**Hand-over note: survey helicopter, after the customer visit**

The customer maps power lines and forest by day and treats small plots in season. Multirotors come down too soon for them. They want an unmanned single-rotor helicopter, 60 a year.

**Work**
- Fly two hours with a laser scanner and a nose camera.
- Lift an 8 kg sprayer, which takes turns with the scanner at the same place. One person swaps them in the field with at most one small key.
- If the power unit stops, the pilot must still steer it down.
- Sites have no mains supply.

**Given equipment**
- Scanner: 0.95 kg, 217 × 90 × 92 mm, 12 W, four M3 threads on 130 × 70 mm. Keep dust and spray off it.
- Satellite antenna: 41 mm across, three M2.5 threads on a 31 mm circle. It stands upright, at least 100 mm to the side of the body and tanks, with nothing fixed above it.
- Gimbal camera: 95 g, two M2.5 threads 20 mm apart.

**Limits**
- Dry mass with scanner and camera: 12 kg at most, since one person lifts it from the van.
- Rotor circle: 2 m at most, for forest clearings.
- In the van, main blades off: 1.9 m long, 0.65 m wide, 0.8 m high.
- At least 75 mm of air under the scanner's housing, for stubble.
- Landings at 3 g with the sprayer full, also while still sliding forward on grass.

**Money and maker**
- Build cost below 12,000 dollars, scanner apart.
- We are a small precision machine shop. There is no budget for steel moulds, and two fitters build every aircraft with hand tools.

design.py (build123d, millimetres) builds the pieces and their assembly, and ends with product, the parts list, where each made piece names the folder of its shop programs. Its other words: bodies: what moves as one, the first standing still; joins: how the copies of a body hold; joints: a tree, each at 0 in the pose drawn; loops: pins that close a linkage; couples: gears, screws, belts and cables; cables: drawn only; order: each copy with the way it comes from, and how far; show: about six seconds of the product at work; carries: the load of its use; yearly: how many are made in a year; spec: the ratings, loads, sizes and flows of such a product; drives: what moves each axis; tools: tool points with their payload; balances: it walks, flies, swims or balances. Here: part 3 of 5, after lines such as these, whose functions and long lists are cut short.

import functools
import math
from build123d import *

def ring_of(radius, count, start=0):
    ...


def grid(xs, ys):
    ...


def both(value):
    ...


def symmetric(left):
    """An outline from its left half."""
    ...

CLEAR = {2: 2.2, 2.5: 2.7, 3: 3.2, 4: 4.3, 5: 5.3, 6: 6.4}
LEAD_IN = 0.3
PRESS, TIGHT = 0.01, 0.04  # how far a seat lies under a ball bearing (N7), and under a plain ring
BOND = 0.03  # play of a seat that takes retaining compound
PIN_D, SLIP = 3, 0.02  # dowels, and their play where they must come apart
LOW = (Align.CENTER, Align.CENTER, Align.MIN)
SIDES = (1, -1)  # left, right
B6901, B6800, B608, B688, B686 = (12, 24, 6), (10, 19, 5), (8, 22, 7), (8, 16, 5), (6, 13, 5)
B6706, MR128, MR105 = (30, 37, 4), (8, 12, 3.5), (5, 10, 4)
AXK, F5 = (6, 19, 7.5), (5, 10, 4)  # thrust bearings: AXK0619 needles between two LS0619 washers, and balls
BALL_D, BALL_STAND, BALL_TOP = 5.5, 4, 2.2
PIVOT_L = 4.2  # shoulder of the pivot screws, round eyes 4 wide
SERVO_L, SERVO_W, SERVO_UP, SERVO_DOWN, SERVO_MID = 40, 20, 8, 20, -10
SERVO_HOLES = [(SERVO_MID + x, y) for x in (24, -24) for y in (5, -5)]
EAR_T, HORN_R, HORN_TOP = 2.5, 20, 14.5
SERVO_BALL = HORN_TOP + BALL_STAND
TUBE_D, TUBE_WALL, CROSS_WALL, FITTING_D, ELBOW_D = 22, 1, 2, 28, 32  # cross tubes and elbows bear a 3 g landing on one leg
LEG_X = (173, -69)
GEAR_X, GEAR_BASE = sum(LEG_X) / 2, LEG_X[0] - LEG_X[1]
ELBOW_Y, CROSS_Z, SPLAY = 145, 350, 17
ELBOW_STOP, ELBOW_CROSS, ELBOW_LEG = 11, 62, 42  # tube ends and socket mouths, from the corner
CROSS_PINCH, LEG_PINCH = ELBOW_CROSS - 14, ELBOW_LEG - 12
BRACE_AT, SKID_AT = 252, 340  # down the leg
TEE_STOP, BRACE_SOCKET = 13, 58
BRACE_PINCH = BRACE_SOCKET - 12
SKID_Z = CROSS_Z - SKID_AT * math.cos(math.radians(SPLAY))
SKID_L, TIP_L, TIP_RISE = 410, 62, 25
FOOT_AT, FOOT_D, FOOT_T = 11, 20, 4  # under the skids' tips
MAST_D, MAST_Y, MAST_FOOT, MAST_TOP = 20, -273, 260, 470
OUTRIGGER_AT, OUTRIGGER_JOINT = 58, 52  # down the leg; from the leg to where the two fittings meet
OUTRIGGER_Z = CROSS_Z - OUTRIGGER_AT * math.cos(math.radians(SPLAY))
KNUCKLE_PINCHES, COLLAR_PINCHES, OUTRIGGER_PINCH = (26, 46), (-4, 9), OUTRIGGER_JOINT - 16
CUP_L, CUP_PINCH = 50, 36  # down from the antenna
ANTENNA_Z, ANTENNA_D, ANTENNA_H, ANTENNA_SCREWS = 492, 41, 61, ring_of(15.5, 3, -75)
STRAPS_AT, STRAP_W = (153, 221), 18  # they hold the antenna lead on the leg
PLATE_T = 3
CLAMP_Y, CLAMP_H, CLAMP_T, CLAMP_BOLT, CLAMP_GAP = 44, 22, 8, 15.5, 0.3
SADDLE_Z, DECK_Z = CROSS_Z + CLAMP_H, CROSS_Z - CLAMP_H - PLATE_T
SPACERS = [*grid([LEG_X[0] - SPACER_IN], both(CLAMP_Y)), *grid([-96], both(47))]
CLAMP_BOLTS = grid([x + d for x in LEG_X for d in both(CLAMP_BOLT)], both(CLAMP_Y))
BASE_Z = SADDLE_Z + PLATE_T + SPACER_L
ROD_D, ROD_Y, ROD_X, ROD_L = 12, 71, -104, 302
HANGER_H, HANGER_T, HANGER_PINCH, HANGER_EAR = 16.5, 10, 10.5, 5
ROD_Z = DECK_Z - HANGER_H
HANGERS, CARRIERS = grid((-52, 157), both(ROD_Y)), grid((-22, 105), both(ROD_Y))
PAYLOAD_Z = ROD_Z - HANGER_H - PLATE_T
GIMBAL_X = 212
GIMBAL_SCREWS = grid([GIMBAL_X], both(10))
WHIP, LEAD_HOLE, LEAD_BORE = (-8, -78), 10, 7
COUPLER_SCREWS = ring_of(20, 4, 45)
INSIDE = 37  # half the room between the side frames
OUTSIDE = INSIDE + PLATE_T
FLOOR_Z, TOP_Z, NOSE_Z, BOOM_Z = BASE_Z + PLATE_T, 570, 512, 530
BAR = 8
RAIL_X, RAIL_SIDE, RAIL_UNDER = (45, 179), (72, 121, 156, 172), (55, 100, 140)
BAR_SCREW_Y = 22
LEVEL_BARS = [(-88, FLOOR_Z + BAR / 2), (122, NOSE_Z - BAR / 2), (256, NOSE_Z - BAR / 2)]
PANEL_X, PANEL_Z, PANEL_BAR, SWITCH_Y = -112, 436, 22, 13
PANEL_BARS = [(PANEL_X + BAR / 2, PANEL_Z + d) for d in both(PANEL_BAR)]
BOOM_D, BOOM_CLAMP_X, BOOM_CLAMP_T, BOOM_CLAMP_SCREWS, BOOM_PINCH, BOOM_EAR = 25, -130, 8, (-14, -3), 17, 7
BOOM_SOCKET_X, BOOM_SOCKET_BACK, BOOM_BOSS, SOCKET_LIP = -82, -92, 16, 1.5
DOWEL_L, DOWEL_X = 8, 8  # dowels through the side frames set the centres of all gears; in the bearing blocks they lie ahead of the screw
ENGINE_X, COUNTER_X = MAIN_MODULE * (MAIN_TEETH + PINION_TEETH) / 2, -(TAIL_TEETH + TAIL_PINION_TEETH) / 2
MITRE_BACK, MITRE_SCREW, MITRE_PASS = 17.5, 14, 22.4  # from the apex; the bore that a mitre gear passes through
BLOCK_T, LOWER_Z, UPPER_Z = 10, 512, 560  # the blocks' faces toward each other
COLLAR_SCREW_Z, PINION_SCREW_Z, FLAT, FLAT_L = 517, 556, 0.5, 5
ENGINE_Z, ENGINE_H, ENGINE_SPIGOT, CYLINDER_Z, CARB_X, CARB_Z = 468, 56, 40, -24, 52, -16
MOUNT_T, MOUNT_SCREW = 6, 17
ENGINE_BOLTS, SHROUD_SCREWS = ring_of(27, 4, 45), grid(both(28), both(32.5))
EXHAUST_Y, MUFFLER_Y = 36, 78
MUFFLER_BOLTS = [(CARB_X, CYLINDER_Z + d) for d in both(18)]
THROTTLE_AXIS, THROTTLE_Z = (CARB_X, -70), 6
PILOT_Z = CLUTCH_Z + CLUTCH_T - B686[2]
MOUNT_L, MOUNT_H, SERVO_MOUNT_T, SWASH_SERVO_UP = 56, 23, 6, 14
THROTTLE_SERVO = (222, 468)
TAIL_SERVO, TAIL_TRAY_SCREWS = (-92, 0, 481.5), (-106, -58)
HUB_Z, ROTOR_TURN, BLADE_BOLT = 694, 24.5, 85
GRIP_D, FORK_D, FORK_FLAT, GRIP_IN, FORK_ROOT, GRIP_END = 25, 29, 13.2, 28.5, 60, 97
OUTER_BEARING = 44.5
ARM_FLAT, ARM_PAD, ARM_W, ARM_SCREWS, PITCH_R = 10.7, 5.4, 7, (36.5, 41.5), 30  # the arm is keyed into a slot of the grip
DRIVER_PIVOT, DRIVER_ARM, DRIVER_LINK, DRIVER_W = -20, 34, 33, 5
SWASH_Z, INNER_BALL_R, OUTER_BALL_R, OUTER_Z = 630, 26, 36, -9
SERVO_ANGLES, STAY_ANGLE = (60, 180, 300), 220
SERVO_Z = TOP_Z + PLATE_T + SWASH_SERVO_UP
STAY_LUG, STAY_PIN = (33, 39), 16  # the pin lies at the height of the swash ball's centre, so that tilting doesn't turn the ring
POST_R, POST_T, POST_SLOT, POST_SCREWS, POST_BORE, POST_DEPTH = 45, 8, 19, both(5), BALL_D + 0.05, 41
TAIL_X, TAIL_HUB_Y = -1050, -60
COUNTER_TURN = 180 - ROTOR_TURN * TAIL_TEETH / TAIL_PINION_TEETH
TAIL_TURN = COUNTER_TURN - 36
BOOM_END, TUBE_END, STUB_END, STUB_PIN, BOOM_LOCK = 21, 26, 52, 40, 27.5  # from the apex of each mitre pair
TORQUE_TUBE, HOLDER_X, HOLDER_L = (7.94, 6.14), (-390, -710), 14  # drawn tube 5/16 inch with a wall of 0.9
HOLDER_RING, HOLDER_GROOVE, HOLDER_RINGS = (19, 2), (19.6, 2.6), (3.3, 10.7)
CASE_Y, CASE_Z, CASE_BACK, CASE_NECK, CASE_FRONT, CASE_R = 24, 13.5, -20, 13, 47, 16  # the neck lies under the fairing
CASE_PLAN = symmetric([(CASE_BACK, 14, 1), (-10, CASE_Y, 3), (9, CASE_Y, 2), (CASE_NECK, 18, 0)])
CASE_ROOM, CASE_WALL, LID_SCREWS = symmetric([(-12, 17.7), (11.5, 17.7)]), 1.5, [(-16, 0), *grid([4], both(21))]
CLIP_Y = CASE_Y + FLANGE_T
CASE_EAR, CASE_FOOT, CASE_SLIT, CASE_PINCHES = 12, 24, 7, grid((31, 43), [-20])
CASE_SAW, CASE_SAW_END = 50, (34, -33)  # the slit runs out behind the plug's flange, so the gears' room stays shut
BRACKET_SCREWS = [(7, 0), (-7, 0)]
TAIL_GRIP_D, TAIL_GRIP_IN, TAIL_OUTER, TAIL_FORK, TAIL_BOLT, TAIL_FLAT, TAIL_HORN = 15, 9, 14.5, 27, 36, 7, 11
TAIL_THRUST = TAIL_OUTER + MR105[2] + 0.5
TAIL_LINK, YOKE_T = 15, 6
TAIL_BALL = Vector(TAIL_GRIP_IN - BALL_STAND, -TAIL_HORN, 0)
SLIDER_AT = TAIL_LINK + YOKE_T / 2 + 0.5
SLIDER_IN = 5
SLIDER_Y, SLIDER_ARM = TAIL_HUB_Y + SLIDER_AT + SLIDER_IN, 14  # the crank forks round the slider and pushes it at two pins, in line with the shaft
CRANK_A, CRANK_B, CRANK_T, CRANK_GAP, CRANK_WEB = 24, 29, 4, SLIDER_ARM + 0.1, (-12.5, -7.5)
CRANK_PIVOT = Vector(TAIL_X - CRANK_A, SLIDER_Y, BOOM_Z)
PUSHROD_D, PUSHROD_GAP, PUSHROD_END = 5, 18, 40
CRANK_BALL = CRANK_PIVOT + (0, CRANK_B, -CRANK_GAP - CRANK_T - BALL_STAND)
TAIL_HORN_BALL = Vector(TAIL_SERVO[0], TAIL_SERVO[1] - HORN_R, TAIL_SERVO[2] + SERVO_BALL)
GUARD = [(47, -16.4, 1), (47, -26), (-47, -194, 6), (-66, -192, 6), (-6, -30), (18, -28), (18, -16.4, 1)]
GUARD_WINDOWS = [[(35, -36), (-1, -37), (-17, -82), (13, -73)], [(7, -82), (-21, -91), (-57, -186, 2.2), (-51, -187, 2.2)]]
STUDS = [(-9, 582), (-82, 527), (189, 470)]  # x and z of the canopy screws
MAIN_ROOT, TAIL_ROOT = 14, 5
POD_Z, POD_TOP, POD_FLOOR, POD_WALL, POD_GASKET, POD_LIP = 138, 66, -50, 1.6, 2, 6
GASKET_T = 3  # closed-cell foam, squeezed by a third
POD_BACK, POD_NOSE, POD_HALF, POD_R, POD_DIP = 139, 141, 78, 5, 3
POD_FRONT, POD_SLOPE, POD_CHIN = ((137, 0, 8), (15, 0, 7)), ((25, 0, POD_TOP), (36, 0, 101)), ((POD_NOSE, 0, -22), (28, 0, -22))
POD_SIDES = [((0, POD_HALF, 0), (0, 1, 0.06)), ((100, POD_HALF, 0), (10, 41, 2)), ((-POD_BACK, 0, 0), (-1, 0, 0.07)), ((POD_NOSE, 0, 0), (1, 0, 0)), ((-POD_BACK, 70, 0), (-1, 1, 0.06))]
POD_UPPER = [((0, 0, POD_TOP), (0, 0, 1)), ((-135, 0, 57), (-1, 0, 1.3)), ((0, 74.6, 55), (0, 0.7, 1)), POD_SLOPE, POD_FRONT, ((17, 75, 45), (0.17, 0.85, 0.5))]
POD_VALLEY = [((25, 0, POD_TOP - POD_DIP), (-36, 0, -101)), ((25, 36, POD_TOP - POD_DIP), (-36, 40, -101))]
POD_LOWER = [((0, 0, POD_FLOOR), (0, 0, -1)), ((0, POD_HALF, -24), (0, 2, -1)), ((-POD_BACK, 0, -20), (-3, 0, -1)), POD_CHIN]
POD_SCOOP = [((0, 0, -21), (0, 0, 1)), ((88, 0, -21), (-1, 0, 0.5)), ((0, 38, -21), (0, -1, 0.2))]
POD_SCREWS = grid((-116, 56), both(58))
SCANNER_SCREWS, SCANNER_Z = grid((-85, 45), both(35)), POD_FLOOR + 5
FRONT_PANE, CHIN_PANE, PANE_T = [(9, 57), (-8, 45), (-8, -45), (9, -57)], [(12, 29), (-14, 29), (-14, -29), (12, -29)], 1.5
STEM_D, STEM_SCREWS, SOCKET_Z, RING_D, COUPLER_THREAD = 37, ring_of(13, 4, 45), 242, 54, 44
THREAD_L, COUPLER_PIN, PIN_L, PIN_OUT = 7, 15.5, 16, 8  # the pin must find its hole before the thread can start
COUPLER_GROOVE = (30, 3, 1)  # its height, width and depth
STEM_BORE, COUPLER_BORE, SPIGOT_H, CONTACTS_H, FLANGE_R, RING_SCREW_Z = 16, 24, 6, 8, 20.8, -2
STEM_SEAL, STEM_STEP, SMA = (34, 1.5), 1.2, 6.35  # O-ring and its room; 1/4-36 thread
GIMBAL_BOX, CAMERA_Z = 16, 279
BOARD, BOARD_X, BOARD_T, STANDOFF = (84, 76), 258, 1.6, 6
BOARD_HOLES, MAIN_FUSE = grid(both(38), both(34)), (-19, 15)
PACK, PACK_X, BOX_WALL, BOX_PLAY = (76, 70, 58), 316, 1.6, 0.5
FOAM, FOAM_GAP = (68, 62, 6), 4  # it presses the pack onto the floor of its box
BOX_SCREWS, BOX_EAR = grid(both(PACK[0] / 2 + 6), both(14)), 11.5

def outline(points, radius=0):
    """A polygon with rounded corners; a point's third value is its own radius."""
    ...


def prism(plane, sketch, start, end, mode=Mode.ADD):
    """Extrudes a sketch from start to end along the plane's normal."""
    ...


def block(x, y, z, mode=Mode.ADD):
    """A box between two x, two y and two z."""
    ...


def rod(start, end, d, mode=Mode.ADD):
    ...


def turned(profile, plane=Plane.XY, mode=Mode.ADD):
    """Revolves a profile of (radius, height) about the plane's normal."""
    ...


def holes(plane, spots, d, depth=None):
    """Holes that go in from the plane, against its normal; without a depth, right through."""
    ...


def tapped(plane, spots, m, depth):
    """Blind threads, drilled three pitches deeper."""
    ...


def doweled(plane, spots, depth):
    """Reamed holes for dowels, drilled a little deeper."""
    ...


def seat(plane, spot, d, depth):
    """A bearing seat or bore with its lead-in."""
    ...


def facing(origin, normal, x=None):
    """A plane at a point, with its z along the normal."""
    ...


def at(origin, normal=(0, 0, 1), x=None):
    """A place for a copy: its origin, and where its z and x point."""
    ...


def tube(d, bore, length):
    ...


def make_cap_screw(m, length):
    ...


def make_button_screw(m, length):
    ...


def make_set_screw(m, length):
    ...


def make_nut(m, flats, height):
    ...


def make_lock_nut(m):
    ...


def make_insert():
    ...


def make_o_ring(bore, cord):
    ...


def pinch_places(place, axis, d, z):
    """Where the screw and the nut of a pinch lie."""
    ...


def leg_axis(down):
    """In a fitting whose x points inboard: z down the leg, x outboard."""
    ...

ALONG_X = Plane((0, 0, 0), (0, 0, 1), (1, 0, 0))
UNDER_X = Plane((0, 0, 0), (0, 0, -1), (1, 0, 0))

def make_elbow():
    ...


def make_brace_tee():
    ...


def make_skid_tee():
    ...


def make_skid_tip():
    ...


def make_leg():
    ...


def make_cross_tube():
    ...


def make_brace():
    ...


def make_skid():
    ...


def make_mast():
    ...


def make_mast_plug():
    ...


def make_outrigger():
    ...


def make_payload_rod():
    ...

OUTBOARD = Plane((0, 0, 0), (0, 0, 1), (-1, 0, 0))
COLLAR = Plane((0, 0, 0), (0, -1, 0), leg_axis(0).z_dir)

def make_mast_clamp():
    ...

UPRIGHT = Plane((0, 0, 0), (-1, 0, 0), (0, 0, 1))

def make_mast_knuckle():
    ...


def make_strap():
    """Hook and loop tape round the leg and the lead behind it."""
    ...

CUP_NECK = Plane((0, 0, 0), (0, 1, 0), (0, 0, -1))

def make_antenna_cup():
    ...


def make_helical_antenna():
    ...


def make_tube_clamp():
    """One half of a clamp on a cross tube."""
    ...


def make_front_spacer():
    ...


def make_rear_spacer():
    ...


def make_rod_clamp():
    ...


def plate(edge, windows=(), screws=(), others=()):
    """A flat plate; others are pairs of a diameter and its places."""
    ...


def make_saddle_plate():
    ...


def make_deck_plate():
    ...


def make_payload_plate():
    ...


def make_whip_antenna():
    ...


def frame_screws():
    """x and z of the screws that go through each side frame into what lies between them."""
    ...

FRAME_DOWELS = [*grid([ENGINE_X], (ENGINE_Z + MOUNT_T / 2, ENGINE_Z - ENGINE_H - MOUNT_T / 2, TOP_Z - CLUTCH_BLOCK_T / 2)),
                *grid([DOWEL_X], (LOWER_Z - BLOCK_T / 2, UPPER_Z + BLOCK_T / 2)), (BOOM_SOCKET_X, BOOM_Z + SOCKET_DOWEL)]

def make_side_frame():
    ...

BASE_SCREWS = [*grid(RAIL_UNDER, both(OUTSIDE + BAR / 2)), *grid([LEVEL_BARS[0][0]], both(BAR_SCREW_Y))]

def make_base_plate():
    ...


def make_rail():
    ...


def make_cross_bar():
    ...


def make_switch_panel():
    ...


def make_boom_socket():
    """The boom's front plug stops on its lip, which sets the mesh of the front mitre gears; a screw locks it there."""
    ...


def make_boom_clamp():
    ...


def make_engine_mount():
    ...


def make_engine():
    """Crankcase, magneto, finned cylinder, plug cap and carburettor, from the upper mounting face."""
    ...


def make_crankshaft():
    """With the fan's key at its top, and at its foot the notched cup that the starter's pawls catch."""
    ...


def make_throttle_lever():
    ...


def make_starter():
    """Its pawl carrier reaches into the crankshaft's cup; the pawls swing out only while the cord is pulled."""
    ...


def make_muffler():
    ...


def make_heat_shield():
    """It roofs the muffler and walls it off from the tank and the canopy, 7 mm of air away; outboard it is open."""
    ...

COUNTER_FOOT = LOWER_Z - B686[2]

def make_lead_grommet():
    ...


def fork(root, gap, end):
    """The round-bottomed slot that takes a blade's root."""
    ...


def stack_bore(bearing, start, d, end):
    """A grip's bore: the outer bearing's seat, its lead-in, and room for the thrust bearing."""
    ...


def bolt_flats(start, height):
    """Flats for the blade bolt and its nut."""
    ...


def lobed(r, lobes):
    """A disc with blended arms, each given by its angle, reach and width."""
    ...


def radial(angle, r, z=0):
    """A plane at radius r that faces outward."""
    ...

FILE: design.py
def make_outer_swash_ring():
    reach, (inner, outer) = OUTER_BALL_R - BALL_STAND, STAY_LUG
    with BuildPart() as ring:
        prism(Plane.XY, lobed(21.5, [*((a, reach, 7) for a in SERVO_ANGLES), (STAY_ANGLE, outer, 7)]), -3, 3)
        prism(Plane.XY.rotated((0, 0, STAY_ANGLE)), outline(symmetric([(inner, 3.5), (outer, 3.5)])), 3, 3.5 - OUTER_Z)
        seat(Plane.XY.offset(3), (0, 0), B6706[1] + BOND, 3 + B6706[2] / 2)
        holes(Plane.XY, [(0, 0)], 35)
        holes(radial(STAY_ANGLE, outer, -OUTER_Z), [(0, 0)], PIN_D, outer - inner)
        for a in SERVO_ANGLES:
            tapped(radial(a, reach), [(0, 0)], 2, 5)
    return ring.part


def make_stay_post():
    """A ball on the stay pin runs in its slotted bore and keeps the outer swash ring from turning. x points outward from the main shaft, z = 0 lies on the deck."""
    middle, slot, r = SWASH_Z - TOP_Z - PLATE_T, PIN_D / 2 + 0.3, POST_BORE / 2
    side = [(0, 8.5, 0), (14, 8.5, 6), (middle - POST_SLOT, 6, 6), (middle + POST_SLOT, 5, 1.5)]
    with BuildPart() as post:
        prism(Plane.YZ, outline([(y, z, r) for z, y, r in symmetric(side)]), -POST_T / 2, POST_T / 2)
        turned([(0, POST_DEPTH), (r, POST_DEPTH), (r, 0), (r - 0.12, 0), (r - 0.12, -0.6), (0, -1.6)], Plane.XY.offset(middle + POST_SLOT - POST_DEPTH), Mode.SUBTRACT)
        prism(Plane.YZ, outline([(y, z, r) for z, y, r in symmetric([(middle - POST_SLOT, slot, 1.6), (middle + POST_SLOT + 1, slot, 0)])]), -POST_T, POST_T, Mode.SUBTRACT)
        tapped(Plane.XY.reverse(), grid([0], POST_SCREWS), 2.5, 6)
    return post.part


def make_stay_ball():
    with BuildPart() as ball:
        Sphere(BALL_D / 2)
        Hole(PIN_D / 2 + 0.02)
    return ball.part


def servo_place(angle):
    """A swash servo lies radially, its horn pointing inward under its ball and its case toward the nose or the left."""
    out = radial(angle, 1).z_dir
    shaft = Vector(-out.Y, out.X) * (-1 if angle > 180 else 1)
    return at(out * (OUTER_BALL_R + HORN_R) - shaft * SERVO_BALL + (0, 0, SERVO_Z), shaft, out)


def mount_place(angle):
    """Its mount stands on the deck, so those of the left and rear servos are turned end for end."""
    place = servo_place(angle)
    return place if angle > 180 else place * Pos(2 * SERVO_MID, 0, 0) * Rot(0, 0, 180)


POST_PLACE = Rot(0, 0, STAY_ANGLE) * Pos(POST_R, 0, TOP_Z + PLATE_T)
DECK_SCREWS = [*grid((0, ENGINE_X), both(BAR_SCREW_Y)), (COUNTER_X, -BAR_SCREW_Y)]


def deck_feet():
    """Where screws go up through the servo deck into the mounts and the post."""
    places = [*(mount_place(a) * Pos(x, 0, -SERVO_MOUNT_T / 2) for a in SERVO_ANGLES for x, _ in SERVO_HOLES[::2]), *(POST_PLACE * Pos(0, y, 0) for y in POST_SCREWS)]
    return [(p.position.X, p.position.Y) for p in places]


def make_servo_deck():
    edge = [(-77, 28), (-34, 34), (6, 34), (48, 56.5), (61, 52), (70, 24), (70, -24), (61, -52), (48, -56.5), (6, -34), (-22, -34), (-30, -41), (-66, -28), (-77, 8)]
    return plate(outline(edge, 4), [[(-62, 10), (-26, 10), (-26, -10), (-62, -10)]], DECK_SCREWS, [(CLEAR[2.5], deck_feet()), (20, [(0, 0)]), (14, [(ENGINE_X, 0)])])


BOOM_L = COUNTER_X - TAIL_X - 2 * BOOM_END
TORQUE_TUBE_L = COUNTER_X - TAIL_X - 2 * TUBE_END
BOOM_BORE = BOOM_D - 2 * TUBE_WALL


def make_boom():
    """From its rear end; its x points left and its y up."""
    with BuildPart() as boom:
        add(tube(BOOM_D, BOOM_BORE, BOOM_L))
        holes(Plane.YZ.offset(BOOM_D / 2), [(0, BOOM_LOCK - BOOM_END)], 3.1, 5)
        holes(Plane.XZ.offset(5 - BOOM_D / 2), [(0, BOOM_L - BOOM_LOCK + BOOM_END)], 3.1, 5)
    return boom.part


def make_torque_tube():
    with BuildPart() as piece:
        add(tube(*TORQUE_TUBE, TORQUE_TUBE_L))
        holes(Plane.XZ, grid([0], (STUB_PIN - TUBE_END, TORQUE_TUBE_L - STUB_PIN + TUBE_END)), 2)
    return piece.part


def make_stub_shaft():
    """In the frame of its mitre gear."""
    with BuildPart() as stub:
        rod((0, 0, -8), (0, 0, -STUB_END), B686[0])
        chamfer(stub.edges().filter_by(GeomType.CIRCLE), LEAD_IN)
        block((B686[0] / 2 - FLAT, 5), both(5), (-MITRE_SCREW - FLAT_L / 2, FLAT_L / 2 - MITRE_SCREW), Mode.SUBTRACT)
        holes(Plane.XZ, [(0, -STUB_PIN)], 2)
    return stub.part

def make_boom_plug():
    r, flange = BOOM_BORE / 2 - 0.05, MITRE_BACK - BOOM_END
    with BuildPart() as plug:
        turned([(5.25, 0), (BOOM_D / 2 - 0.01 - LEAD_IN, 0), (BOOM_D / 2 - 0.01, -LEAD_IN), (BOOM_D / 2 - 0.01, flange), (r, flange), (r, -13.5), (r - 0.5, -14), (5.25, -14)])
        seat(Plane.XY, (0, 0), B686[1] - PRESS, B686[2])
        holes(Plane.YZ.offset(BOOM_D / 2), [(0, MITRE_BACK - BOOM_LOCK)], 3, BOOM_D / 2)
    return plug.part


def make_bearing_holder():
    """Two O-rings hold it in the boom, so that it draws out with the torque tube."""
    r, (floor, width) = BOOM_BORE / 2 - 0.1, (HOLDER_GROOVE[0] / 2, HOLDER_GROOVE[1] / 2)
    grooves = [corner for z in HOLDER_RINGS for corner in ((r, z - width), (floor, z - width), (floor, z + width), (r, z + width))]
    with BuildPart() as holder:
        turned([(6.5, 0), (r - 0.8, 0), (r, 0.8), *grooves, (r, HOLDER_L - 0.8), (r - 0.8, HOLDER_L), (6.5, HOLDER_L)])
        seat(Plane.XY.offset(HOLDER_L), (0, 0), B688[1] - PRESS, HOLDER_L / 2 + B688[2] / 2)
    return holder.part


def make_tail_case():
    """A shut room that is packed with grease. The boom's rear plug stops on its shoulder, which sets the mesh."""
    with BuildPart() as case:
        prism(Plane.XY, outline(CASE_PLAN), -CASE_Z, CASE_Z)
        neck = [(CASE_R, CASE_R), (-CASE_R, CASE_R), (-CASE_R, -CASE_R), (PLATE_T / 2, -CASE_R, 0), (PLATE_T / 2, -CASE_FOOT, 0), (CASE_EAR, -CASE_FOOT, 1), (CASE_R, -9, 20)]
        prism(Plane.YZ, outline(neck, CASE_R - 0.05), CASE_NECK, CASE_FRONT)
        prism(Plane.XY, outline(CASE_ROOM, 3.1), CASE_WALL - CASE_Z, CASE_Z, Mode.SUBTRACT)
        seat(Plane.YZ.offset(CASE_FRONT), (0, 0), BOOM_D + 0.02, CASE_FRONT - MITRE_BACK)
        holes(Plane.YZ.offset(CASE_FRONT), [(0, 0)], MITRE_PASS, CASE_FRONT - CASE_NECK + 3)
        for way in SIDES:
            seat(facing((0, way * CASE_Y, 0), (0, way, 0)), (0, 0), B686[1] - PRESS, CASE_Y)
        with BuildSketch(Plane.XZ.offset(-CASE_SLIT - 0.5)):
            SlotCenterPoint((CASE_FRONT, CASE_SAW_END[1]), CASE_SAW_END, CASE_SAW)
        extrude(amount=1, mode=Mode.SUBTRACT)
        holes(Plane.XZ, CASE_PINCHES, CLEAR[3])
        holes(Plane.XZ.offset(-CASE_EAR), CASE_PINCHES, 6, CASE_R)
        holes(Plane.XZ, [(BOOM_LOCK, 0)], CLEAR[3], CASE_R)
        holes(Plane.YZ, BRACKET_SCREWS, 3, -CASE_BACK)
        tapped(Plane.XY.offset(CASE_Z), LID_SCREWS, 2.5, 5.2)
    return case.part


def make_case_lid():
    with BuildPart() as lid:
        prism(Plane.XY, outline(CASE_PLAN), 0, CASE_WALL)
        block((CASE_NECK - 0.2, CASE_FRONT), both(CASE_Y), (0, CASE_WALL), Mode.SUBTRACT)
        holes(Plane.XY, LID_SCREWS, CLEAR[2.5])
    return lid.part


def make_tail_guard():
    with BuildPart() as guard:
        prism(Plane.XY, outline(GUARD, 3.5), 0, PLATE_T)
        for window in GUARD_WINDOWS:
            prism(Plane.XY, outline(window, 2.2), 0, PLATE_T, Mode.SUBTRACT)
        holes(Plane.XY, CASE_PINCHES, 3)
    return guard.part


TAIL_GEAR_FLAT = -TAIL_HUB_Y - MITRE_SCREW


def make_tail_shaft():
    """In the frame of the tail rotor."""
    clip, far = -TAIL_HUB_Y - CLIP_Y, CLIP_Y - TAIL_HUB_Y
    with BuildPart() as shaft:
        turned([(0, -6.5), (2.7, -6.5), (3, -6.2), (3, clip - 0.75), (2.5, clip - 0.75), (2.5, clip), (3, clip), (3, far), (2.5, far), (2.5, far + 0.75),
                (3, far + 0.75), (3, far + 2.2), (2.7, far + 2.5), (0, far + 2.5)])
        block(both(5), (B686[0] / 2 - FLAT, 5), both(FLAT_L / 2), Mode.SUBTRACT)
        block((B686[0] / 2 - FLAT, 5), both(5), [TAIL_GEAR_FLAT + d for d in both(FLAT_L / 2)], Mode.SUBTRACT)
    return shaft.part


def make_tail_hub():
    end = TAIL_THRUST + F5[2]
    half = [(6, 4), (3.2, 7), (3.2, TAIL_GRIP_IN), (2.5, TAIL_GRIP_IN), (2.5, end - 0.2), (2.3, end), (0, end)]
    with BuildPart() as hub:
        turned([*half, *((r, -x) for r, x in half[::-1])], Plane.YZ)
        holes(Plane.XY, [(0, 0)], B686[0] + 0.02)
        holes(Plane.XZ, [(0, 0)], 3, 7)
        for way in SIDES:
            tapped(facing((way * end, 0, 0), (way, 0, 0)), [(0, 0)], 3, 7)
    return hub.part


def make_tail_grip():
    r, end = TAIL_GRIP_D / 2, TAIL_BOLT + 6
    with BuildPart() as grip:
        rod((TAIL_GRIP_IN, 0, 0), (end, 0, 0), TAIL_GRIP_D)
        prism(Plane.YZ, outline(symmetric([(-TAIL_HORN - 3, 2.4, 2.3), (-3, 6.8)])), TAIL_GRIP_IN, TAIL_GRIP_IN + 5)
        seat(Plane.YZ.offset(TAIL_GRIP_IN).reverse(), (0, 0), MR105[1] - PRESS, MR105[2])
        stack_bore(MR105, TAIL_OUTER, F5[1] + 0.1, end)
        holes(Plane.YZ, [(0, 0)], 8)
        fork(TAIL_FORK, TAIL_ROOT + 0.04, end)
        prism(Plane.XY, outline([(0, 20), (0, -20), (20, -20), (20, -r - 0.5), (end - 0.3, -r - 0.5, r), (end - 0.3, r + 0.5, r), (20, r + 0.5), (20, 20)]), -20, 20, Mode.INTERSECT)
        bolt_flats(TAIL_BOLT - 5, TAIL_FLAT)
        holes(Plane.XY, [(TAIL_BOLT, 0)], 3.1)
        holes(Plane.YZ, [(-TAIL_HORN, 0)], 2)
    return grip.part


def make_slider_sleeve():
    top = SLIDER_AT + 2 * MR128[2] - TAIL_LINK
    with BuildPart() as sleeve:
        turned([(3.02, -YOKE_T / 2), (3.7, -YOKE_T / 2), (4, 0.3 - YOKE_T / 2), (4, top), (4.6, top), (4.6, top + 1), (3.02, top + 1)])
    return sleeve.part


def make_pitch_yoke():
    face = TAIL_BALL.X - PIVOT_L / 2
    with BuildPart() as yoke:
        with BuildSketch(Plane.XY.offset(-YOKE_T / 2)):
            Circle(5.6)
            RectangleRounded(2 * face, 2 * TAIL_HORN + 6, 0.5)
        extrude(amount=YOKE_T)
        rod((0, 0, 0), (0, 0, SLIDER_AT - TAIL_LINK), 9.2)
        holes(Plane.XY, [(0, 0)], MR128[0] - TIGHT)
        holes(Plane.YZ, grid(both(TAIL_HORN), [0]), 2)
    return yoke.part


def make_slider_ring():
    edge = symmetric([(-7.5, 4.5, 7), (-3, 9, 4), (-3, SLIDER_ARM), (3, SLIDER_ARM), (3, 9, 4), (7.5, 4.5, 7)])
    with BuildPart() as ring:
        prism(Plane.XY, outline(edge), SLIDER_IN - 2 * MR128[2] - 1, SLIDER_IN)
        seat(Plane.XY.offset(SLIDER_IN), (0, 0), MR128[1] + BOND, 2 * MR128[2])
        holes(Plane.XY, [(0, 0)], 10.6)
        for way in SIDES:
            tapped(facing((0, way * SLIDER_ARM, 0), (0, way, 0)), [(0, 0)], 2, 5)
    return ring.part


def make_crank_bracket():
    """In the frame of the tail case."""
    edge = symmetric([(12, 5, 2), (SLIDER_Y + 4, 5, 4), (SLIDER_Y + 4, SLIDER_ARM, 0), (SLIDER_Y - 4, SLIDER_ARM, 0)])
    with BuildPart() as bracket:
        prism(Plane.YZ, outline(edge), -2 * CRANK_A - CASE_BACK, CASE_BACK)
        holes(Plane.YZ, BRACKET_SCREWS, CLEAR[3])
        for way in SIDES:
            tapped(facing((-CRANK_A, SLIDER_Y, way * SLIDER_ARM), (0, 0, way)), [(0, 0)], 3, 6)
    return bracket.part


def make_bell_crank():
    """Two arms, joined by a web behind the pivot; the lower one carries the pushrod's lever."""
    back, top = CRANK_WEB[0], CRANK_GAP + CRANK_T
    arm = symmetric([(back, 4.5, 1), (4, 4.5, 0), (CRANK_A + 5, 3.6, 3)])
    with BuildPart() as crank:
        prism(Plane.XY, outline(arm), -top, top)
        prism(Plane.XY, outline([(-8, 4.4), (-3.5, 4.4, 4.2), (-3, CRANK_B + 3, 2.5), (3, CRANK_B + 3, 2.5), (3.5, 4.5, 4.2), (9, 4.3), (9, 0), (-8, 0)]), -top, -CRANK_GAP)
        prism(Plane.XZ, outline(symmetric([(CRANK_WEB[1], CRANK_GAP, 2.1), (2 * CRANK_A, CRANK_GAP)])), -10, 10, Mode.SUBTRACT)
        with BuildSketch():
            with Locations((CRANK_A + 0.45, 0)):
                SlotCenterToCenter(1.1, 3.06)
        extrude(amount=top, both=True, mode=Mode.SUBTRACT)
        holes(Plane.XY, [(0, 0)], 4.04)
        holes(Plane.XY, [(0, CRANK_B)], 2)
    return crank.part


PUSHROD_L = round((CRANK_BALL - TAIL_HORN_BALL).length) - 2 * PUSHROD_GAP


def make_pushrod():
    return tube(PUSHROD_D, 2.6, PUSHROD_L)


def faceted(facets, wall, radius, mirrored=True):
    """What lies behind all facets and their mirror images, less a wall, with rounded edges."""
    with BuildPart() as body:
        Box(400, 240, 240)
        for (x, y, z), (a, b, c) in facets:
            for side in SIDES if b and mirrored else (1,):
                split(bisect_by=facing((x, side * y, z), (a, side * b, c)).offset(-radius), keep=Keep.BOTTOM)
    return body.part.solid().offset_3d([], radius - wall)


def between(shape, low, high):
    return shape & Solid.make_box(400, 240, high - low, Plane((-200, -120, low)))


def pane_plane(facet, up):
    """On a facet that faces forward, with x up its slope."""
    point, normal = facet
    return Plane(point, (-normal[2], 0, normal[0]), normal).shift_origin(Vector(point) + Vector(-normal[2], 0, normal[0]).normalized() * up)


FRONT_PLANE, CHIN_PLANE, SLOPE_PLANE = pane_plane(POD_FRONT, 8.5), pane_plane(POD_CHIN, -16), pane_plane(POD_SLOPE, -78).offset(-POD_DIP * math.cos(math.atan2(36, 101)))
LEAD_PLANE = facing((22 * 0.07 - POD_BACK, -50, 22), POD_SIDES[2][1])


def window(plane, pane):
    """A rebate for a pane, with a ledge behind it."""
    edge = outline(pane, 4)
    prism(plane, offset(edge, 1.6, mode=Mode.PRIVATE), -PANE_T - 1.7, -0.5)
    prism(plane, offset(edge, 0.1, mode=Mode.PRIVATE), -PANE_T - 0.1, 1, Mode.SUBTRACT)
    prism(plane, offset(edge, -2, mode=Mode.PRIVATE), -6, 1, Mode.SUBTRACT)


def make_pane(pane):
    with BuildPart() as piece:
        prism(Plane.XY, outline(pane, 4), -PANE_T, 0)
    return piece.part


def make_pod_lid():
    rim = POD_GASKET / 2

    def shape(wall, low):
        return between(faceted([*POD_SIDES, *POD_UPPER], wall, POD_R), low, 100) - faceted(POD_VALLEY, -wall, POD_R)
    with BuildPart() as room:
        add(shape(POD_WALL, rim + 2))
        add(between(faceted(POD_SIDES, POD_LIP, POD_LIP + 1), 0, rim + 2))
        rod((0, 0, POD_TOP - 4), (0, 0, POD_TOP), 70, Mode.SUBTRACT)
        for x, y in POD_SCREWS:
            rod((x, y, 0), (x, y, rim + 8), 9, Mode.SUBTRACT)
            block((x - 1.5, x + 1.5), (y, 2 * y), (0, rim + 8), Mode.SUBTRACT)
    with BuildPart() as lid:
        add(shape(0, rim))
        add(room.part, mode=Mode.SUBTRACT)
        window(FRONT_PLANE, FRONT_PANE)
        holes(Plane.XY.offset(rim + 6), POD_SCREWS, 4, 6)
        holes(Plane.XY, STEM_SCREWS, 3.4)
        holes(Plane.XY, [(0, 0)], 14)
        holes(LEAD_PLANE.offset(1), [(0, 0)], SMA + 0.25, 4)
        holes(SLOPE_PLANE.offset(1), [(0, 0)], 4, 4)
    return lid.part


def make_pod_tub():
    rim = -POD_GASKET / 2

    def shape(wall, top):
        scoop = faceted(POD_SCOOP, -wall, 2 * POD_R, False)
        return between(faceted([*POD_SIDES, *POD_LOWER], wall, POD_R), -100, top) - scoop - scoop.mirror(Plane.XZ)
    with BuildPart() as room:
        add(shape(POD_WALL, rim - 2))
        add(between(faceted(POD_SIDES, POD_LIP, POD_LIP + 1), rim - 2, 0))
        for x, y in POD_SCREWS:
            rod((x, y, POD_FLOOR), (x, y, 0), 10, Mode.SUBTRACT)
        for x, y in SCANNER_SCREWS:
            rod((x, y, POD_FLOOR), (x, y, SCANNER_Z), 14, Mode.SUBTRACT)
    with BuildPart() as tub:
        add(shape(0, rim))
        add(room.part, mode=Mode.SUBTRACT)
        window(CHIN_PLANE, CHIN_PANE)
        for x, y in POD_SCREWS:
            rod((x, y, rim), (x, y, -rim), 8)  # stops that set the gasket's squeeze
        holes(Plane.XY, [*POD_SCREWS, *SCANNER_SCREWS], 3.4)
        holes(Plane.XY.offset(rim - 4), POD_SCREWS, 7, 60)
    return tub.part


def gasket_edge(wall):
    edge = outline(symmetric([(-POD_BACK, 70), (8 - POD_BACK, POD_HALF), (100, POD_HALF), (POD_NOSE, 68)]), POD_R + POD_LIP / 2)
    return Face(edge.outer_wire().offset_2d(-wall))


def make_pod_gasket():
    with BuildPart() as gasket:
        for wall, mode in ((0.3, Mode.ADD), (POD_LIP, Mode.SUBTRACT)):
            prism(Plane.XY, gasket_edge(wall), 0, GASKET_T, mode)
    return gasket.part


def make_scanner():
    with BuildPart() as scanner:
        block((-95, 55), both(45), (0, 92))
        fillet(scanner.edges().filter_by(Axis.Z), 6)
        block((55, 112), both(27), (8, 66))
        rod((110, 0, 60), (122, 0, 60), 11)
        holes(Plane.XY.offset(7), SCANNER_SCREWS, 3, 7)
    return scanner.part


def make_patch_antenna():
    with BuildPart() as antenna:
        prism(Plane.XY, outline(symmetric([(-19, 23), (19, 23)]), 2), 0, 10)
        for y in range(-16, 17, 8):
            block((-19, -18.2), (y - 2, y + 2), (3, 6), Mode.SUBTRACT)
    return antenna.part


def make_coupler():
    top, r, (z, width, depth) = PAYLOAD_Z - SOCKET_Z, COUPLER_THREAD / 2, COUPLER_GROOVE
    with BuildPart() as coupler:
        turned([(COUPLER_BORE / 2, 0), (r - 1, 0), (r, 1), (r, THREAD_L), (r - 1.2, THREAD_L), (r - 1.2, 10.5), (25, 10.5),
                (25, z), (25 - depth, z), (25 - depth, z + width), (25, z + width), (25, top), (COUPLER_BORE / 2, top)])
        tapped(Plane.XY.offset(top), COUPLER_SCREWS, 3, 8)
        doweled(Plane.XY.reverse(), [(COUPLER_PIN, 0)], PIN_L - PIN_OUT)
    return coupler.part


def make_lock_ring():
    r = COUPLER_THREAD / 2
    with BuildPart() as ring:
        turned([(STEM_D / 2 + 0.3, -7), (RING_D / 2 - 0.5, -7), (RING_D / 2, -6.5), (RING_D / 2, 9.5), (RING_D / 2 - 0.5, 10), (r + 0.3, 10), (r + 0.3, THREAD_L),
                (r, THREAD_L), (r, 0), (r + 0.3, 0), (r + 0.3, -4), (STEM_D / 2 + 0.3, -4)])
        holes(facing((0, RING_D / 2, RING_SCREW_Z), (0, 1, 0)), [(0, 0)], 3, 8)
    return ring.part


def make_pod_stem():
    foot, r, seal, spigot = POD_Z + POD_TOP - SOCKET_Z, STEM_D / 2, STEM_SEAL[0] / 2, COUPLER_BORE / 2 - 0.03
    with BuildPart() as stem:
        turned([(STEM_BORE / 2, foot), (seal, foot), (seal, foot + STEM_STEP), (r, foot + STEM_STEP), (r, foot + 14), (r - 1, foot + 14), (r - 1, foot + 17), (r, foot + 17),
                (r, -4), (FLANGE_R, -4), (FLANGE_R, 0), (spigot, 0), (spigot, SPIGOT_H - 0.5), (spigot - 0.5, SPIGOT_H), (STEM_BORE / 2, SPIGOT_H)])
        tapped(Plane.XY.offset(foot).reverse(), STEM_SCREWS, 3, 8)
        holes(Plane.XY, [(COUPLER_PIN, 0)], PIN_D + 0.1, PIN_OUT + 0.5)
    return stem.part


def make_spring_contacts():
    """Eight spring pins, pressed in by the stem's pads."""
    with BuildPart() as contacts:
        rod((0, 0, 1), (0, 0, 1 + CONTACTS_H), COUPLER_BORE - 0.1)
        for x, y in ring_of(5, 8):
            rod((x, y, 0), (x, y, 1), 1.5)
    return contacts.part


def make_antenna_jack():
    with BuildPart() as jack:
        prism(Plane.XY, outline(ring_of(9.5 / math.sqrt(3), 6)), -POD_WALL - 2, -POD_WALL)
        rod((0, 0, -POD_WALL - 7), (0, 0, 8), SMA)
    return jack.part


def make_gimbal_base():
    with BuildPart() as base:
        prism(Plane.XY, outline(symmetric([(-16, 15), (16, 15)]), 2), -GIMBAL_BOX, 0)
        rod((0, 0, -GIMBAL_BOX), (0, 0, -GIMBAL_BOX - 8), 18)
        holes(Plane.XY, grid([0], [y for _, y in GIMBAL_SCREWS]), 2.5, 6)
        holes(Plane.XY.offset(-GIMBAL_BOX), [(0, 0)], 6.1, 8)
    return base.part


def make_gimbal_yoke():
    """From the tilt axis."""
    top = DECK_Z - GIMBAL_BOX - CAMERA_Z
    with BuildPart() as yoke:
        rod((0, 0, top - 9), (0, 0, top - 0.1), 6)
        rod((0, 0, top - 8.1), (0, 0, 18), 18)
        block(both(6), both(20), (18, 21))
        for side in SIDES:
            block(both(6), (side * 17, side * 20), (0, 21))
            turned([(0, 14.1), (11, 14.1), (11, 22, 2), (7, 22), (7, 24.5, 1), (0, 24.5)], facing((0, 0, 0), (0, side, 0)))
        holes(Plane.XZ.offset(19), [(0, 0)], 5.1, 38)
    return yoke.part


def make_camera():
    with BuildPart() as camera:
        Box(26, 28, 26)
        fillet(camera.edges().filter_by(Axis.Y), 9)
        turned([(0, 8), (11, 8), (11, 13.5), (10, 14), (10.5, 18), (9, 18), (7, 15), (3, 15), (3, 15.6), (0, 15.6)], Plane.YZ)  # lens in its hood
        rod((0, -18.9, 0), (0, 18.9, 0), 5)
    return camera.part


def make_avionics_tray():
    edge = symmetric([(104, OUTSIDE), (300, OUTSIDE), (PACK_X + 41, 37), (PACK_X + 50, 20)])
    screws = grid([x for x, _ in LEVEL_BARS[1:]], both(BAR_SCREW_Y))
    return plate(outline(edge, 5), [[(192, 28), (213, 28), (213, -28), (192, -28)], [(226, 16), (248, 16), (248, -16), (226, -16)]], screws,
                 [(4.2, [*((PACK_X + x, y) for x, y in BOX_SCREWS), *((BOARD_X + x, y) for x, y in BOARD_HOLES)])])


def make_unit(size, sockets=0):
    """The case of a bought unit, with its sockets in the front and rear faces."""
    with BuildPart() as unit:
        Box(*size, align=LOW)
        fillet(unit.edges().filter_by(Axis.Z), min(size[2], 3))
        for k in range(sockets):
            y = size[1] * ((k + 0.5) / sockets - 0.5) * 0.8
            for way in SIDES:
                block((way * (size[0] / 2 - 5), way * size[0]), (y - 4, y + 4), (size[2] / 2 - 2, size[2] / 2 + 2), Mode.SUBTRACT)
    return unit.part


def make_battery_box():
    x, y, depth = PACK[0] / 2 + BOX_PLAY, PACK[1] / 2 + BOX_PLAY, PACK[2] + FOAM_GAP
    with BuildPart() as box:
        prism(Plane.XY, outline(symmetric([(-x - BOX_WALL, y + BOX_WALL), (x + BOX_WALL, y + BOX_WALL)]), 3), -depth - BOX_WALL, 0)
        for sx, sy in BOX_SCREWS:
            rod((sx, sy, 0), (sx, sy, -BOX_EAR), 9)
        prism(Plane.XY, outline(symmetric([(-x, y), (x, y)]), 1.4), -depth, 0, Mode.SUBTRACT)
        holes(Plane.XY, BOX_SCREWS, 3.4)
        block((-x - 3, 0), both(6), (-14, 0), Mode.SUBTRACT)
    return box.part


def make_power_board():
    with BuildPart() as board:
        with BuildSketch():
            RectangleRounded(*BOARD, 2)
        extrude(amount=BOARD_T)
        holes(Plane.XY, BOARD_HOLES, CLEAR[3])
        holes(Plane.XY, [MAIN_FUSE], 2.4)  # for the peg of the fuse holder
    return board.part


def make_toggle_switch():
    with BuildPart() as switch:
        block(both(6.5), both(4), (-13, -PLATE_T))
        block(both(5), both(0.4), (-18, -13))
        turned([(0, -PLATE_T), (3, -PLATE_T), (3, 5), (1.35, 5), (1.65, 14.7, 1.5), (0, 14.7)])
    return switch.part


def make_foot():
    with BuildPart() as foot:
        turned([(0, 0), (FOOT_D / 2, 0), (0.42 * FOOT_D, -FOOT_T), (0, -FOOT_T)])
    return foot.part


UP, DOWN, LEFT, RIGHT, AHEAD, AFT = (0, 0, 1), (0, 0, -1), (0, 1, 0), (0, -1, 0), (1, 0, 0), (-1, 0, 0)
HERE = Location()

# Places of the groups. Legs run right front, right rear, left front, left rear
CORNERS = [(x, side) for side in (-1, 1) for x in LEG_X]
ELBOWS = [at((x, side * ELBOW_Y, CROSS_Z), UP, (0, -side, 0)) for x, side in CORNERS]
BRACE_TEES = [e * leg_axis(BRACE_AT).location * Rot(180, 0, -90 if (x > GEAR_X) == (side < 0) else 90) for e, (x, side) in zip(ELBOWS, CORNERS)]
SKID_TEES = [e * Pos(leg_axis(SKID_AT).origin) for e in ELBOWS]
MAST_CLAMP = ELBOWS[1] * Pos(leg_axis(OUTRIGGER_AT).origin)
KNUCKLE = at((LEG_X[1], MAST_Y, OUTRIGGER_Z), UP, LEFT)
CUP = Pos(LEG_X[1], MAST_Y, ANTENNA_Z)
SKID_TIPS = [at((GEAR_X + way * SKID_L / 2, t.position.Y, SKID_Z), UP, (way, 0, 0)) for t in SKID_TEES[::2] for way in SIDES]
STRAPS = [ELBOWS[1] * leg_axis(down).location for down in STRAPS_AT]
PINCHES = [*(pinch_places(e, ALONG_X, TUBE_D, CROSS_PINCH) for e in ELBOWS), *(pinch_places(e, leg_axis(0), TUBE_D, LEG_PINCH) for e in ELBOWS),
           *(pinch_places(t, ALONG_X, TUBE_D, BRACE_PINCH) for t in BRACE_TEES),
           *(pinch_places(MAST_CLAMP, COLLAR, TUBE_D, z) for z in COLLAR_PINCHES), pinch_places(MAST_CLAMP, OUTBOARD, MAST_D, OUTRIGGER_PINCH),
           *(pinch_places(KNUCKLE, UNDER_X, MAST_D, z) for z in KNUCKLE_PINCHES), pinch_places(KNUCKLE, UPRIGHT, MAST_D, 0), pinch_places(CUP, CUP_NECK, MAST_D, CUP_PINCH)]
ROD_CLAMPS = [*(at((x, y, ROD_Z), UP, (y, 0, 0)) for x, y in HANGERS), *(at((x, y, ROD_Z), DOWN, (-y, 0, 0)) for x, y in CARRIERS)]
ENGINE = Pos(ENGINE_X, 0, ENGINE_Z)
COUNTER = Pos(COUNTER_X, 0, 0) * Rot(0, 0, COUNTER_TURN)
ROTOR = Rot(0, 0, ROTOR_TURN)
HEADS = [Pos(0, 0, HUB_Z) * ROTOR * Rot(0, 0, a) for a in (0, 180)]
SWASH = Pos(0, 0, SWASH_Z)
STAY_BALL = SWASH * radial(STAY_ANGLE, POST_R).location
TAIL = Pos(TAIL_X, 0, BOOM_Z)
TAIL_HEADS = [TAIL * Pos(0, TAIL_HUB_Y, 0) * Rot(0, -TAIL_TURN, 0) * at((0, 0, 0), LEFT, UP) * Rot(0, 0, a) for a in (0, 180)]
STUBS = [Pos(x, 0, BOOM_Z) * Rot(9 - COUNTER_TURN, 0, 0) * at((0, 0, 0), way, UP) for x, way in ((COUNTER_X, AHEAD), (TAIL_X, AFT))]
PLUGS = [at((COUNTER_X - MITRE_BACK, 0, BOOM_Z), AHEAD, UP), at((TAIL_X + MITRE_BACK, 0, BOOM_Z), AFT, LEFT)]
MITRES = [COUNTER * Pos(0, 0, BOOM_Z), *STUBS, TAIL_HEADS[0] * Pos(0, 0, -TAIL_HUB_Y)]
SERVOS = [*(servo_place(a) for a in SERVO_ANGLES), at(TAIL_SERVO, UP, AFT), at((THROTTLE_SERVO[0], -OUTSIDE, THROTTLE_SERVO[1]), RIGHT, AFT)]
HORNS = [*SERVOS[:3], SERVOS[3] * Rot(0, 0, -90), SERVOS[4] * Rot(0, 0, 90)]
THROTTLE = ENGINE * Pos(*THROTTLE_AXIS, THROTTLE_Z)
POD = Pos(GEAR_X, 0, POD_Z)
CAMERA = Pos(GIMBAL_X, 0, CAMERA_Z)
PANEL = at((PANEL_X, 0, PANEL_Z), AFT, LEFT)
SWITCHES = [PANEL * at((y, 0, PLATE_T), UP, LEFT) for y in both(SWITCH_Y)]
STUD_PLACES = [[at((x, side * OUTSIDE, z), (0, side, 0)) for side in SIDES] for x, z in STUDS]


def along(x):
    return at((x, 0, 0), AHEAD)


def point(place):
    return place.position


def axis_of(place):
    return place.z_axis.direction


def driver_tip():
    """Where a driver arm and its link meet, in the frame of the head."""
    pivot, ball = Vector(0, 0, DRIVER_PIVOT), Vector(INNER_BALL_R, 0, SWASH_Z - HUB_Z)
    span = (ball - pivot).length
    angle = math.degrees(math.acos((DRIVER_ARM ** 2 + span ** 2 - DRIVER_LINK ** 2) / (2 * DRIVER_ARM * span)))
    return pivot + (ball - pivot).normalized().rotate(Axis.Y, -angle) * DRIVER_ARM


def eye_place(ball, toward):
    """A link's eye on a ball, its stem pointing at another place."""
    way, axis = (point(toward) - point(ball)).normalized(), axis_of(ball)
    return at(point(ball), axis - way * axis.dot(way), way)


DRIVER_TIPS = [h * at(driver_tip(), LEFT) for h in HEADS]
HORN_BALLS = [h * Pos(-HORN_R, 0, SERVO_BALL) for h in HORNS]
# Rod links, by their two balls: three swash servos, two blades, throttle, tail
LINKS = [*((ball, SWASH * radial(a, OUTER_BALL_R, OUTER_Z).location) for ball, a in zip(HORN_BALLS, SERVO_ANGLES)),
         *((h * at((0, -INNER_BALL_R, SWASH_Z - HUB_Z), RIGHT), h * at((0, -PITCH_R, 0), AFT)) for h in HEADS),
         (HORN_BALLS[4], THROTTLE * Pos(0, HORN_R, BALL_STAND)), (HORN_BALLS[3], at(CRANK_BALL, DOWN))]
DRIVER_BALLS = [h * at((INNER_BALL_R, 0, SWASH_Z - HUB_Z), AHEAD) for h in HEADS]
TAIL_BALLS = [h * at(TAIL_BALL, AFT) for h in TAIL_HEADS]
TAIL_PINS = [h * at(TAIL_BALL + (0, 0, TAIL_LINK), AHEAD) for h in TAIL_HEADS]
BALLS = [*(ball for link in LINKS for ball in link), *DRIVER_BALLS, *TAIL_BALLS]
LINK_ENDS = [eye_place(*link[::way]) for link in LINKS for way in SIDES]
DRIVER_ENDS = [eye_place(*ends) for ends in zip(DRIVER_BALLS, DRIVER_TIPS)]
ROD_LENGTHS = [round((point(a) - point(b)).length) - 12 for a, b in LINKS]
SLIDER_PINS, CRANK_PINS = ([at((x, SLIDER_Y, BOOM_Z + way * SLIDER_ARM), (0, 0, way)) for way in SIDES] for x in (TAIL_X, CRANK_PIVOT.X))

# Bearings, in the order of their copies
MAIN_BEARINGS = [Pos(0, 0, z) for z in (LOWER_Z - B6901[2], UPPER_Z)]
SMALL_BEARINGS = [*(Pos(COUNTER_X, 0, z) for z in (COUNTER_FOOT, UPPER_Z)), *(s * Pos(0, 0, -MITRE_BACK - B686[2]) for s in STUBS), Pos(ENGINE_X, 0, PILOT_Z)]
TAIL_BEARINGS = [TAIL * at((0, side * (CLIP_Y - B686[2]), 0), (0, side, 0)) for side in SIDES]
MIDDLE_BEARINGS = [at((x - B688[2] / 2, 0, BOOM_Z), AHEAD) for x in HOLDER_X]
SLIDER_BEARINGS = [TAIL_HEADS[0] * Pos(0, 0, SLIDER_AT + k * MR128[2]) for k in (0, 1)]
GRIP_BEARINGS = [h * along(x) for h in HEADS for x in (GRIP_IN, OUTER_BEARING)]
TAIL_GRIP_BEARINGS = [h * along(x) for h in TAIL_HEADS for x in (TAIL_GRIP_IN, TAIL_OUTER)]


def placed(piece, places):
    return [place * piece for place in places]


def screws_at(spots, z, way=UP, place=HERE):
    return [place * at((x, y, z), way) for x, y in spots]


def from_sides(spots, y):
    """Screws in the left frame, then in the right."""
    return [at((x, side * y, z), (0, side, 0)) for side in SIDES for x, z in spots]


def rod_places(links):
    return [LINK_ENDS[2 * k] * at((6, 0, 0), AFT) for k in links]


if __name__ == "__main__":
    assembly = Compound(children=[
        # Landing gear
        *placed(make_elbow(), ELBOWS),  # Elbow
        *placed(make_leg(), [e * leg_axis(ELBOW_STOP).location for e in ELBOWS]),  # Leg
        *placed(make_cross_tube(), [at((x, ELBOW_STOP - ELBOW_Y, CROSS_Z), LEFT) for x in LEG_X]),  # Cross tube
        *placed(make_brace_tee(), BRACE_TEES),  # Brace tee
        *placed(make_brace(), [t * along(TEE_STOP) for t in BRACE_TEES[::2]]),  # Brace
        *placed(make_skid_tee(), SKID_TEES),  # Skid tee
        *placed(make_skid(), [at((GEAR_X - SKID_L / 2, point(t).Y, SKID_Z), AHEAD) for t in SKID_TEES[::2]]),  # Skid
        *placed(make_skid_tip(), SKID_TIPS),  # Skid tip

        *placed(make_foot(), [t * Pos(FOOT_AT, 0, FOOT_T - SKID_Z) for t in SKID_TIPS]),  # Foot
        *placed(make_cap_screw(3, 16), [screw for screw, _ in PINCHES]),  # Pinch screw
        *placed(make_lock_nut(3), [nut for _, nut in PINCHES]),  # Pinch nut
        MAST_CLAMP * make_mast_clamp(),  # Mast clamp-1
        KNUCKLE * along(TEE_STOP) * make_outrigger(),  # Outrigger-1
        KNUCKLE * make_mast_knuckle(),  # Mast knuckle-1
        Pos(LEG_X[1], MAST_Y, MAST_FOOT) * make_mast(),  # Mast-1
        Pos(LEG_X[1], MAST_Y, MAST_FOOT) * make_mast_plug(),  # Mast plug-1
        CUP * make_antenna_cup(),  # Antenna cup-1
        CUP * make_helical_antenna(),  # Helical antenna-1
        *placed(make_cap_screw(2.5, 8), screws_at(ANTENNA_SCREWS, -4, DOWN, CUP)),  # Antenna screw
        *placed(make_strap(), STRAPS),  # Strap
        # Deck
        *placed(make_tube_clamp(), [at((x, y, CROSS_Z), way, (GEAR_X - x, 0, 0)) for way in (UP, DOWN) for x, y in grid(LEG_X, both(CLAMP_Y))]),  # Tube clamp
        Pos(0, 0, SADDLE_Z) * make_saddle_plate(),  # Saddle plate-1
        Pos(0, 0, DECK_Z) * make_deck_plate(),  # Deck plate-1
        *placed(make_cap_screw(3, 55), screws_at(CLAMP_BOLTS, SADDLE_Z + PLATE_T)),  # Clamp bolt
        *placed(make_lock_nut(3), screws_at(CLAMP_BOLTS, DECK_Z, DOWN)),  # Clamp nut
        *placed(make_front_spacer(), screws_at(SPACERS[:2], SADDLE_Z + PLATE_T)),  # Front spacer
        *placed(make_rear_spacer(), screws_at(SPACERS[2:], SADDLE_Z + PLATE_T)),  # Rear spacer
        *placed(make_cap_screw(3, 40), screws_at(SPACERS[:2], FLOOR_Z + BAR)),  # Deck bolt
        *placed(make_button_screw(3, 8), [*screws_at(SPACERS[2:], FLOOR_Z), *screws_at(SPACERS[2:], SADDLE_Z, DOWN)]),  # Spacer screw
        *placed(make_rod_clamp(), ROD_CLAMPS),  # Rod clamp
        *placed(make_cap_screw(3, 10), [c * at((0, HANGER_EAR, -HANGER_PINCH), LEFT) for c in ROD_CLAMPS]),  # Rod clamp screw
        *placed(make_button_screw(3, 8), [c * Pos(0, 0, HANGER_H + PLATE_T) for c in ROD_CLAMPS]),  # Hanger screw
        *placed(make_payload_rod(), [at((ROD_X, y, ROD_Z), AHEAD) for y in both(ROD_Y)]),  # Payload rod
        Pos(0, 0, PAYLOAD_Z) * make_payload_plate(),  # Payload plate-1
        Pos(GEAR_X, 0, PAYLOAD_Z) * make_lead_grommet(),  # Lead grommet-1
        Pos(*WHIP, PAYLOAD_Z) * make_whip_antenna(),  # Whip antenna-1
        Pos(*WHIP, PAYLOAD_Z + PLATE_T) * make_nut(6, 10, 3),  # Whip nut-1
        # Payload
        Pos(GEAR_X, 0, SOCKET_Z) * make_coupler(),  # Coupler-1
        *placed(make_button_screw(3, 10), screws_at(COUPLER_SCREWS, PAYLOAD_Z + PLATE_T, UP, Pos(GEAR_X, 0, 0))),  # Coupler screw
        Pos(GEAR_X + COUPLER_PIN, 0, SOCKET_Z - PIN_OUT) * tube(PIN_D, 0, PIN_L),  # Coupler pin-1
        Pos(GEAR_X, 0, SOCKET_Z) * make_lock_ring(),  # Lock ring-1
        Pos(GEAR_X, 0, SOCKET_Z) * make_pod_stem(),  # Pod stem-1
        at((GEAR_X, FLANGE_R + 6, SOCKET_Z + RING_SCREW_Z), LEFT) * make_set_screw(3, 6),  # Ring screw-1
        Pos(GEAR_X, 0, SOCKET_Z + SPIGOT_H) * make_spring_contacts(),  # Spring contacts-1
        Pos(GEAR_X, 0, SOCKET_Z + SPIGOT_H - CONTACTS_H) * tube(STEM_BORE - 0.1, 0, CONTACTS_H),  # Contact pads-1
        POD * Pos(0, 0, POD_TOP + STEM_STEP / 2) * make_o_ring(*STEM_SEAL),  # Stem seal-1
        *placed(make_cap_screw(3, 10), screws_at(STEM_SCREWS, POD_TOP - 4, DOWN, POD)),  # Stem screw
        POD * make_pod_lid(),  # Pod lid-1
        POD * make_pod_tub(),  # Pod tub-1
        POD * Pos(0, 0, -POD_GASKET / 2) * make_pod_gasket(),  # Pod gasket-1
        POD * LEAD_PLANE.location * make_antenna_jack(),  # Antenna jack-1
        POD * LEAD_PLANE.location * make_nut(SMA, 8, 1.6),  # Jack nut-1
        *placed(make_insert(), screws_at(POD_SCREWS, POD_GASKET / 2, DOWN, POD)),  # Pod insert
        *placed(make_cap_screw(3, 10), screws_at(POD_SCREWS, -POD_GASKET / 2 - 4, DOWN, POD)),  # Pod screw
        POD * FRONT_PLANE.location * make_pane(FRONT_PANE),  # Front pane-1
        POD * CHIN_PLANE.location * make_pane(CHIN_PANE),  # Chin pane-1
        POD * SLOPE_PLANE.location * make_patch_antenna(),  # Patch antenna-1
        POD * Pos(0, 0, SCANNER_Z) * make_scanner(),  # Laser scanner-1
        *placed(make_button_screw(3, 10), screws_at(SCANNER_SCREWS, POD_FLOOR, DOWN, POD)),  # Scanner screw
        Pos(GIMBAL_X, 0, DECK_Z) * make_gimbal_base(),  # Gimbal base-1
        CAMERA * make_gimbal_yoke(),  # Gimbal yoke-1
        CAMERA * make_camera(),  # Camera-1
        *placed(make_button_screw(2.5, 8), screws_at(GIMBAL_SCREWS, DECK_Z + PLATE_T)),  # Gimbal screw
        # Airframe
        *placed(make_side_frame(), [at((0, y, 0), RIGHT) for y in (OUTSIDE, -INSIDE)]),  # Side frame
        *placed(make_button_screw(3, 10), from_sides(frame_screws(), OUTSIDE)),  # Frame screw
        *placed(tube(PIN_D, 0, DOWEL_L), from_sides(FRAME_DOWELS, OUTSIDE - DOWEL_L)),  # Frame dowel
        Pos(0, 0, BASE_Z) * make_base_plate(),  # Base plate-1
        *placed(make_button_screw(3, 10), screws_at(BASE_SCREWS, BASE_Z, DOWN)),  # Base screw
        *placed(make_rail(), [Pos(0, side * (OUTSIDE + BAR / 2), FLOOR_Z + BAR / 2) for side in SIDES]),  # Rail
        *placed(make_button_screw(3, 10), [at((x, side * INSIDE, FLOOR_Z + BAR / 2), (0, -side, 0)) for side in SIDES for x in RAIL_SIDE]),  # Rail screw
        *placed(make_cross_bar(), [*(at((x, 0, z)) for x, z in LEVEL_BARS), *(at((x, 0, z), AFT, UP) for x, z in PANEL_BARS)]),  # Cross bar
        PANEL * make_switch_panel(),  # Switch panel-1
        *placed(make_button_screw(3, 10), screws_at(grid(both(BAR_SCREW_Y), both(PANEL_BAR)), PLATE_T, UP, PANEL)),  # Panel screw
        SWITCHES[0] * make_toggle_switch(),  # Main switch-1
        SWITCHES[1] * make_toggle_switch(),  # Stop switch-1
        *placed(make_nut(6, 8, 1.6), SWITCHES),  # Switch nut
        Pos(BOOM_SOCKET_X, 0, BOOM_Z) * make_boom_socket(),  # Boom socket-1
        Pos(BOOM_CLAMP_X, 0, BOOM_Z) * make_boom_clamp(),  # Boom clamp-1
        at((BOOM_CLAMP_X, BOOM_EAR, BOOM_Z + BOOM_PINCH), LEFT) * make_cap_screw(3, 14),  # Boom clamp screw-1
        *placed(make_button_screw(3, 10), [p * at((out, 0, MITRE_BACK - BOOM_LOCK), AHEAD) for p, out in zip(PLUGS, (BOOM_BOSS, CASE_R))]),  # Boom lock screw
        # Engine and clutch
        ENGINE * make_engine(),  # Engine-1
        ENGINE * make_crankshaft(),  # Crankshaft-1
        THROTTLE * make_throttle_lever(),  # Throttle lever-1
        *placed(make_engine_mount(), [ENGINE * Pos(0, 0, z) for z in (MOUNT_T / 2, -ENGINE_H - MOUNT_T / 2)]),  # Engine mount
        *placed(make_button_screw(4, 12), screws_at(ENGINE_BOLTS, MOUNT_T, UP, ENGINE)),  # Engine screw
        ENGINE * Pos(0, 0, -ENGINE_H - MOUNT_T) * make_starter(),  # Recoil starter-1
        *placed(make_cap_screw(4, 16), screws_at(ENGINE_BOLTS, -ENGINE_H - MOUNT_T - 3, DOWN, ENGINE)),  # Starter screw
        ENGINE * make_muffler(),  # Muffler-1
        *placed(make_cap_screw(5, 50), [ENGINE * at((x, MUFFLER_Y, z), LEFT) for x, z in MUFFLER_BOLTS]),  # Muffler screw
        HERE * make_heat_shield(),  # Heat shield-1
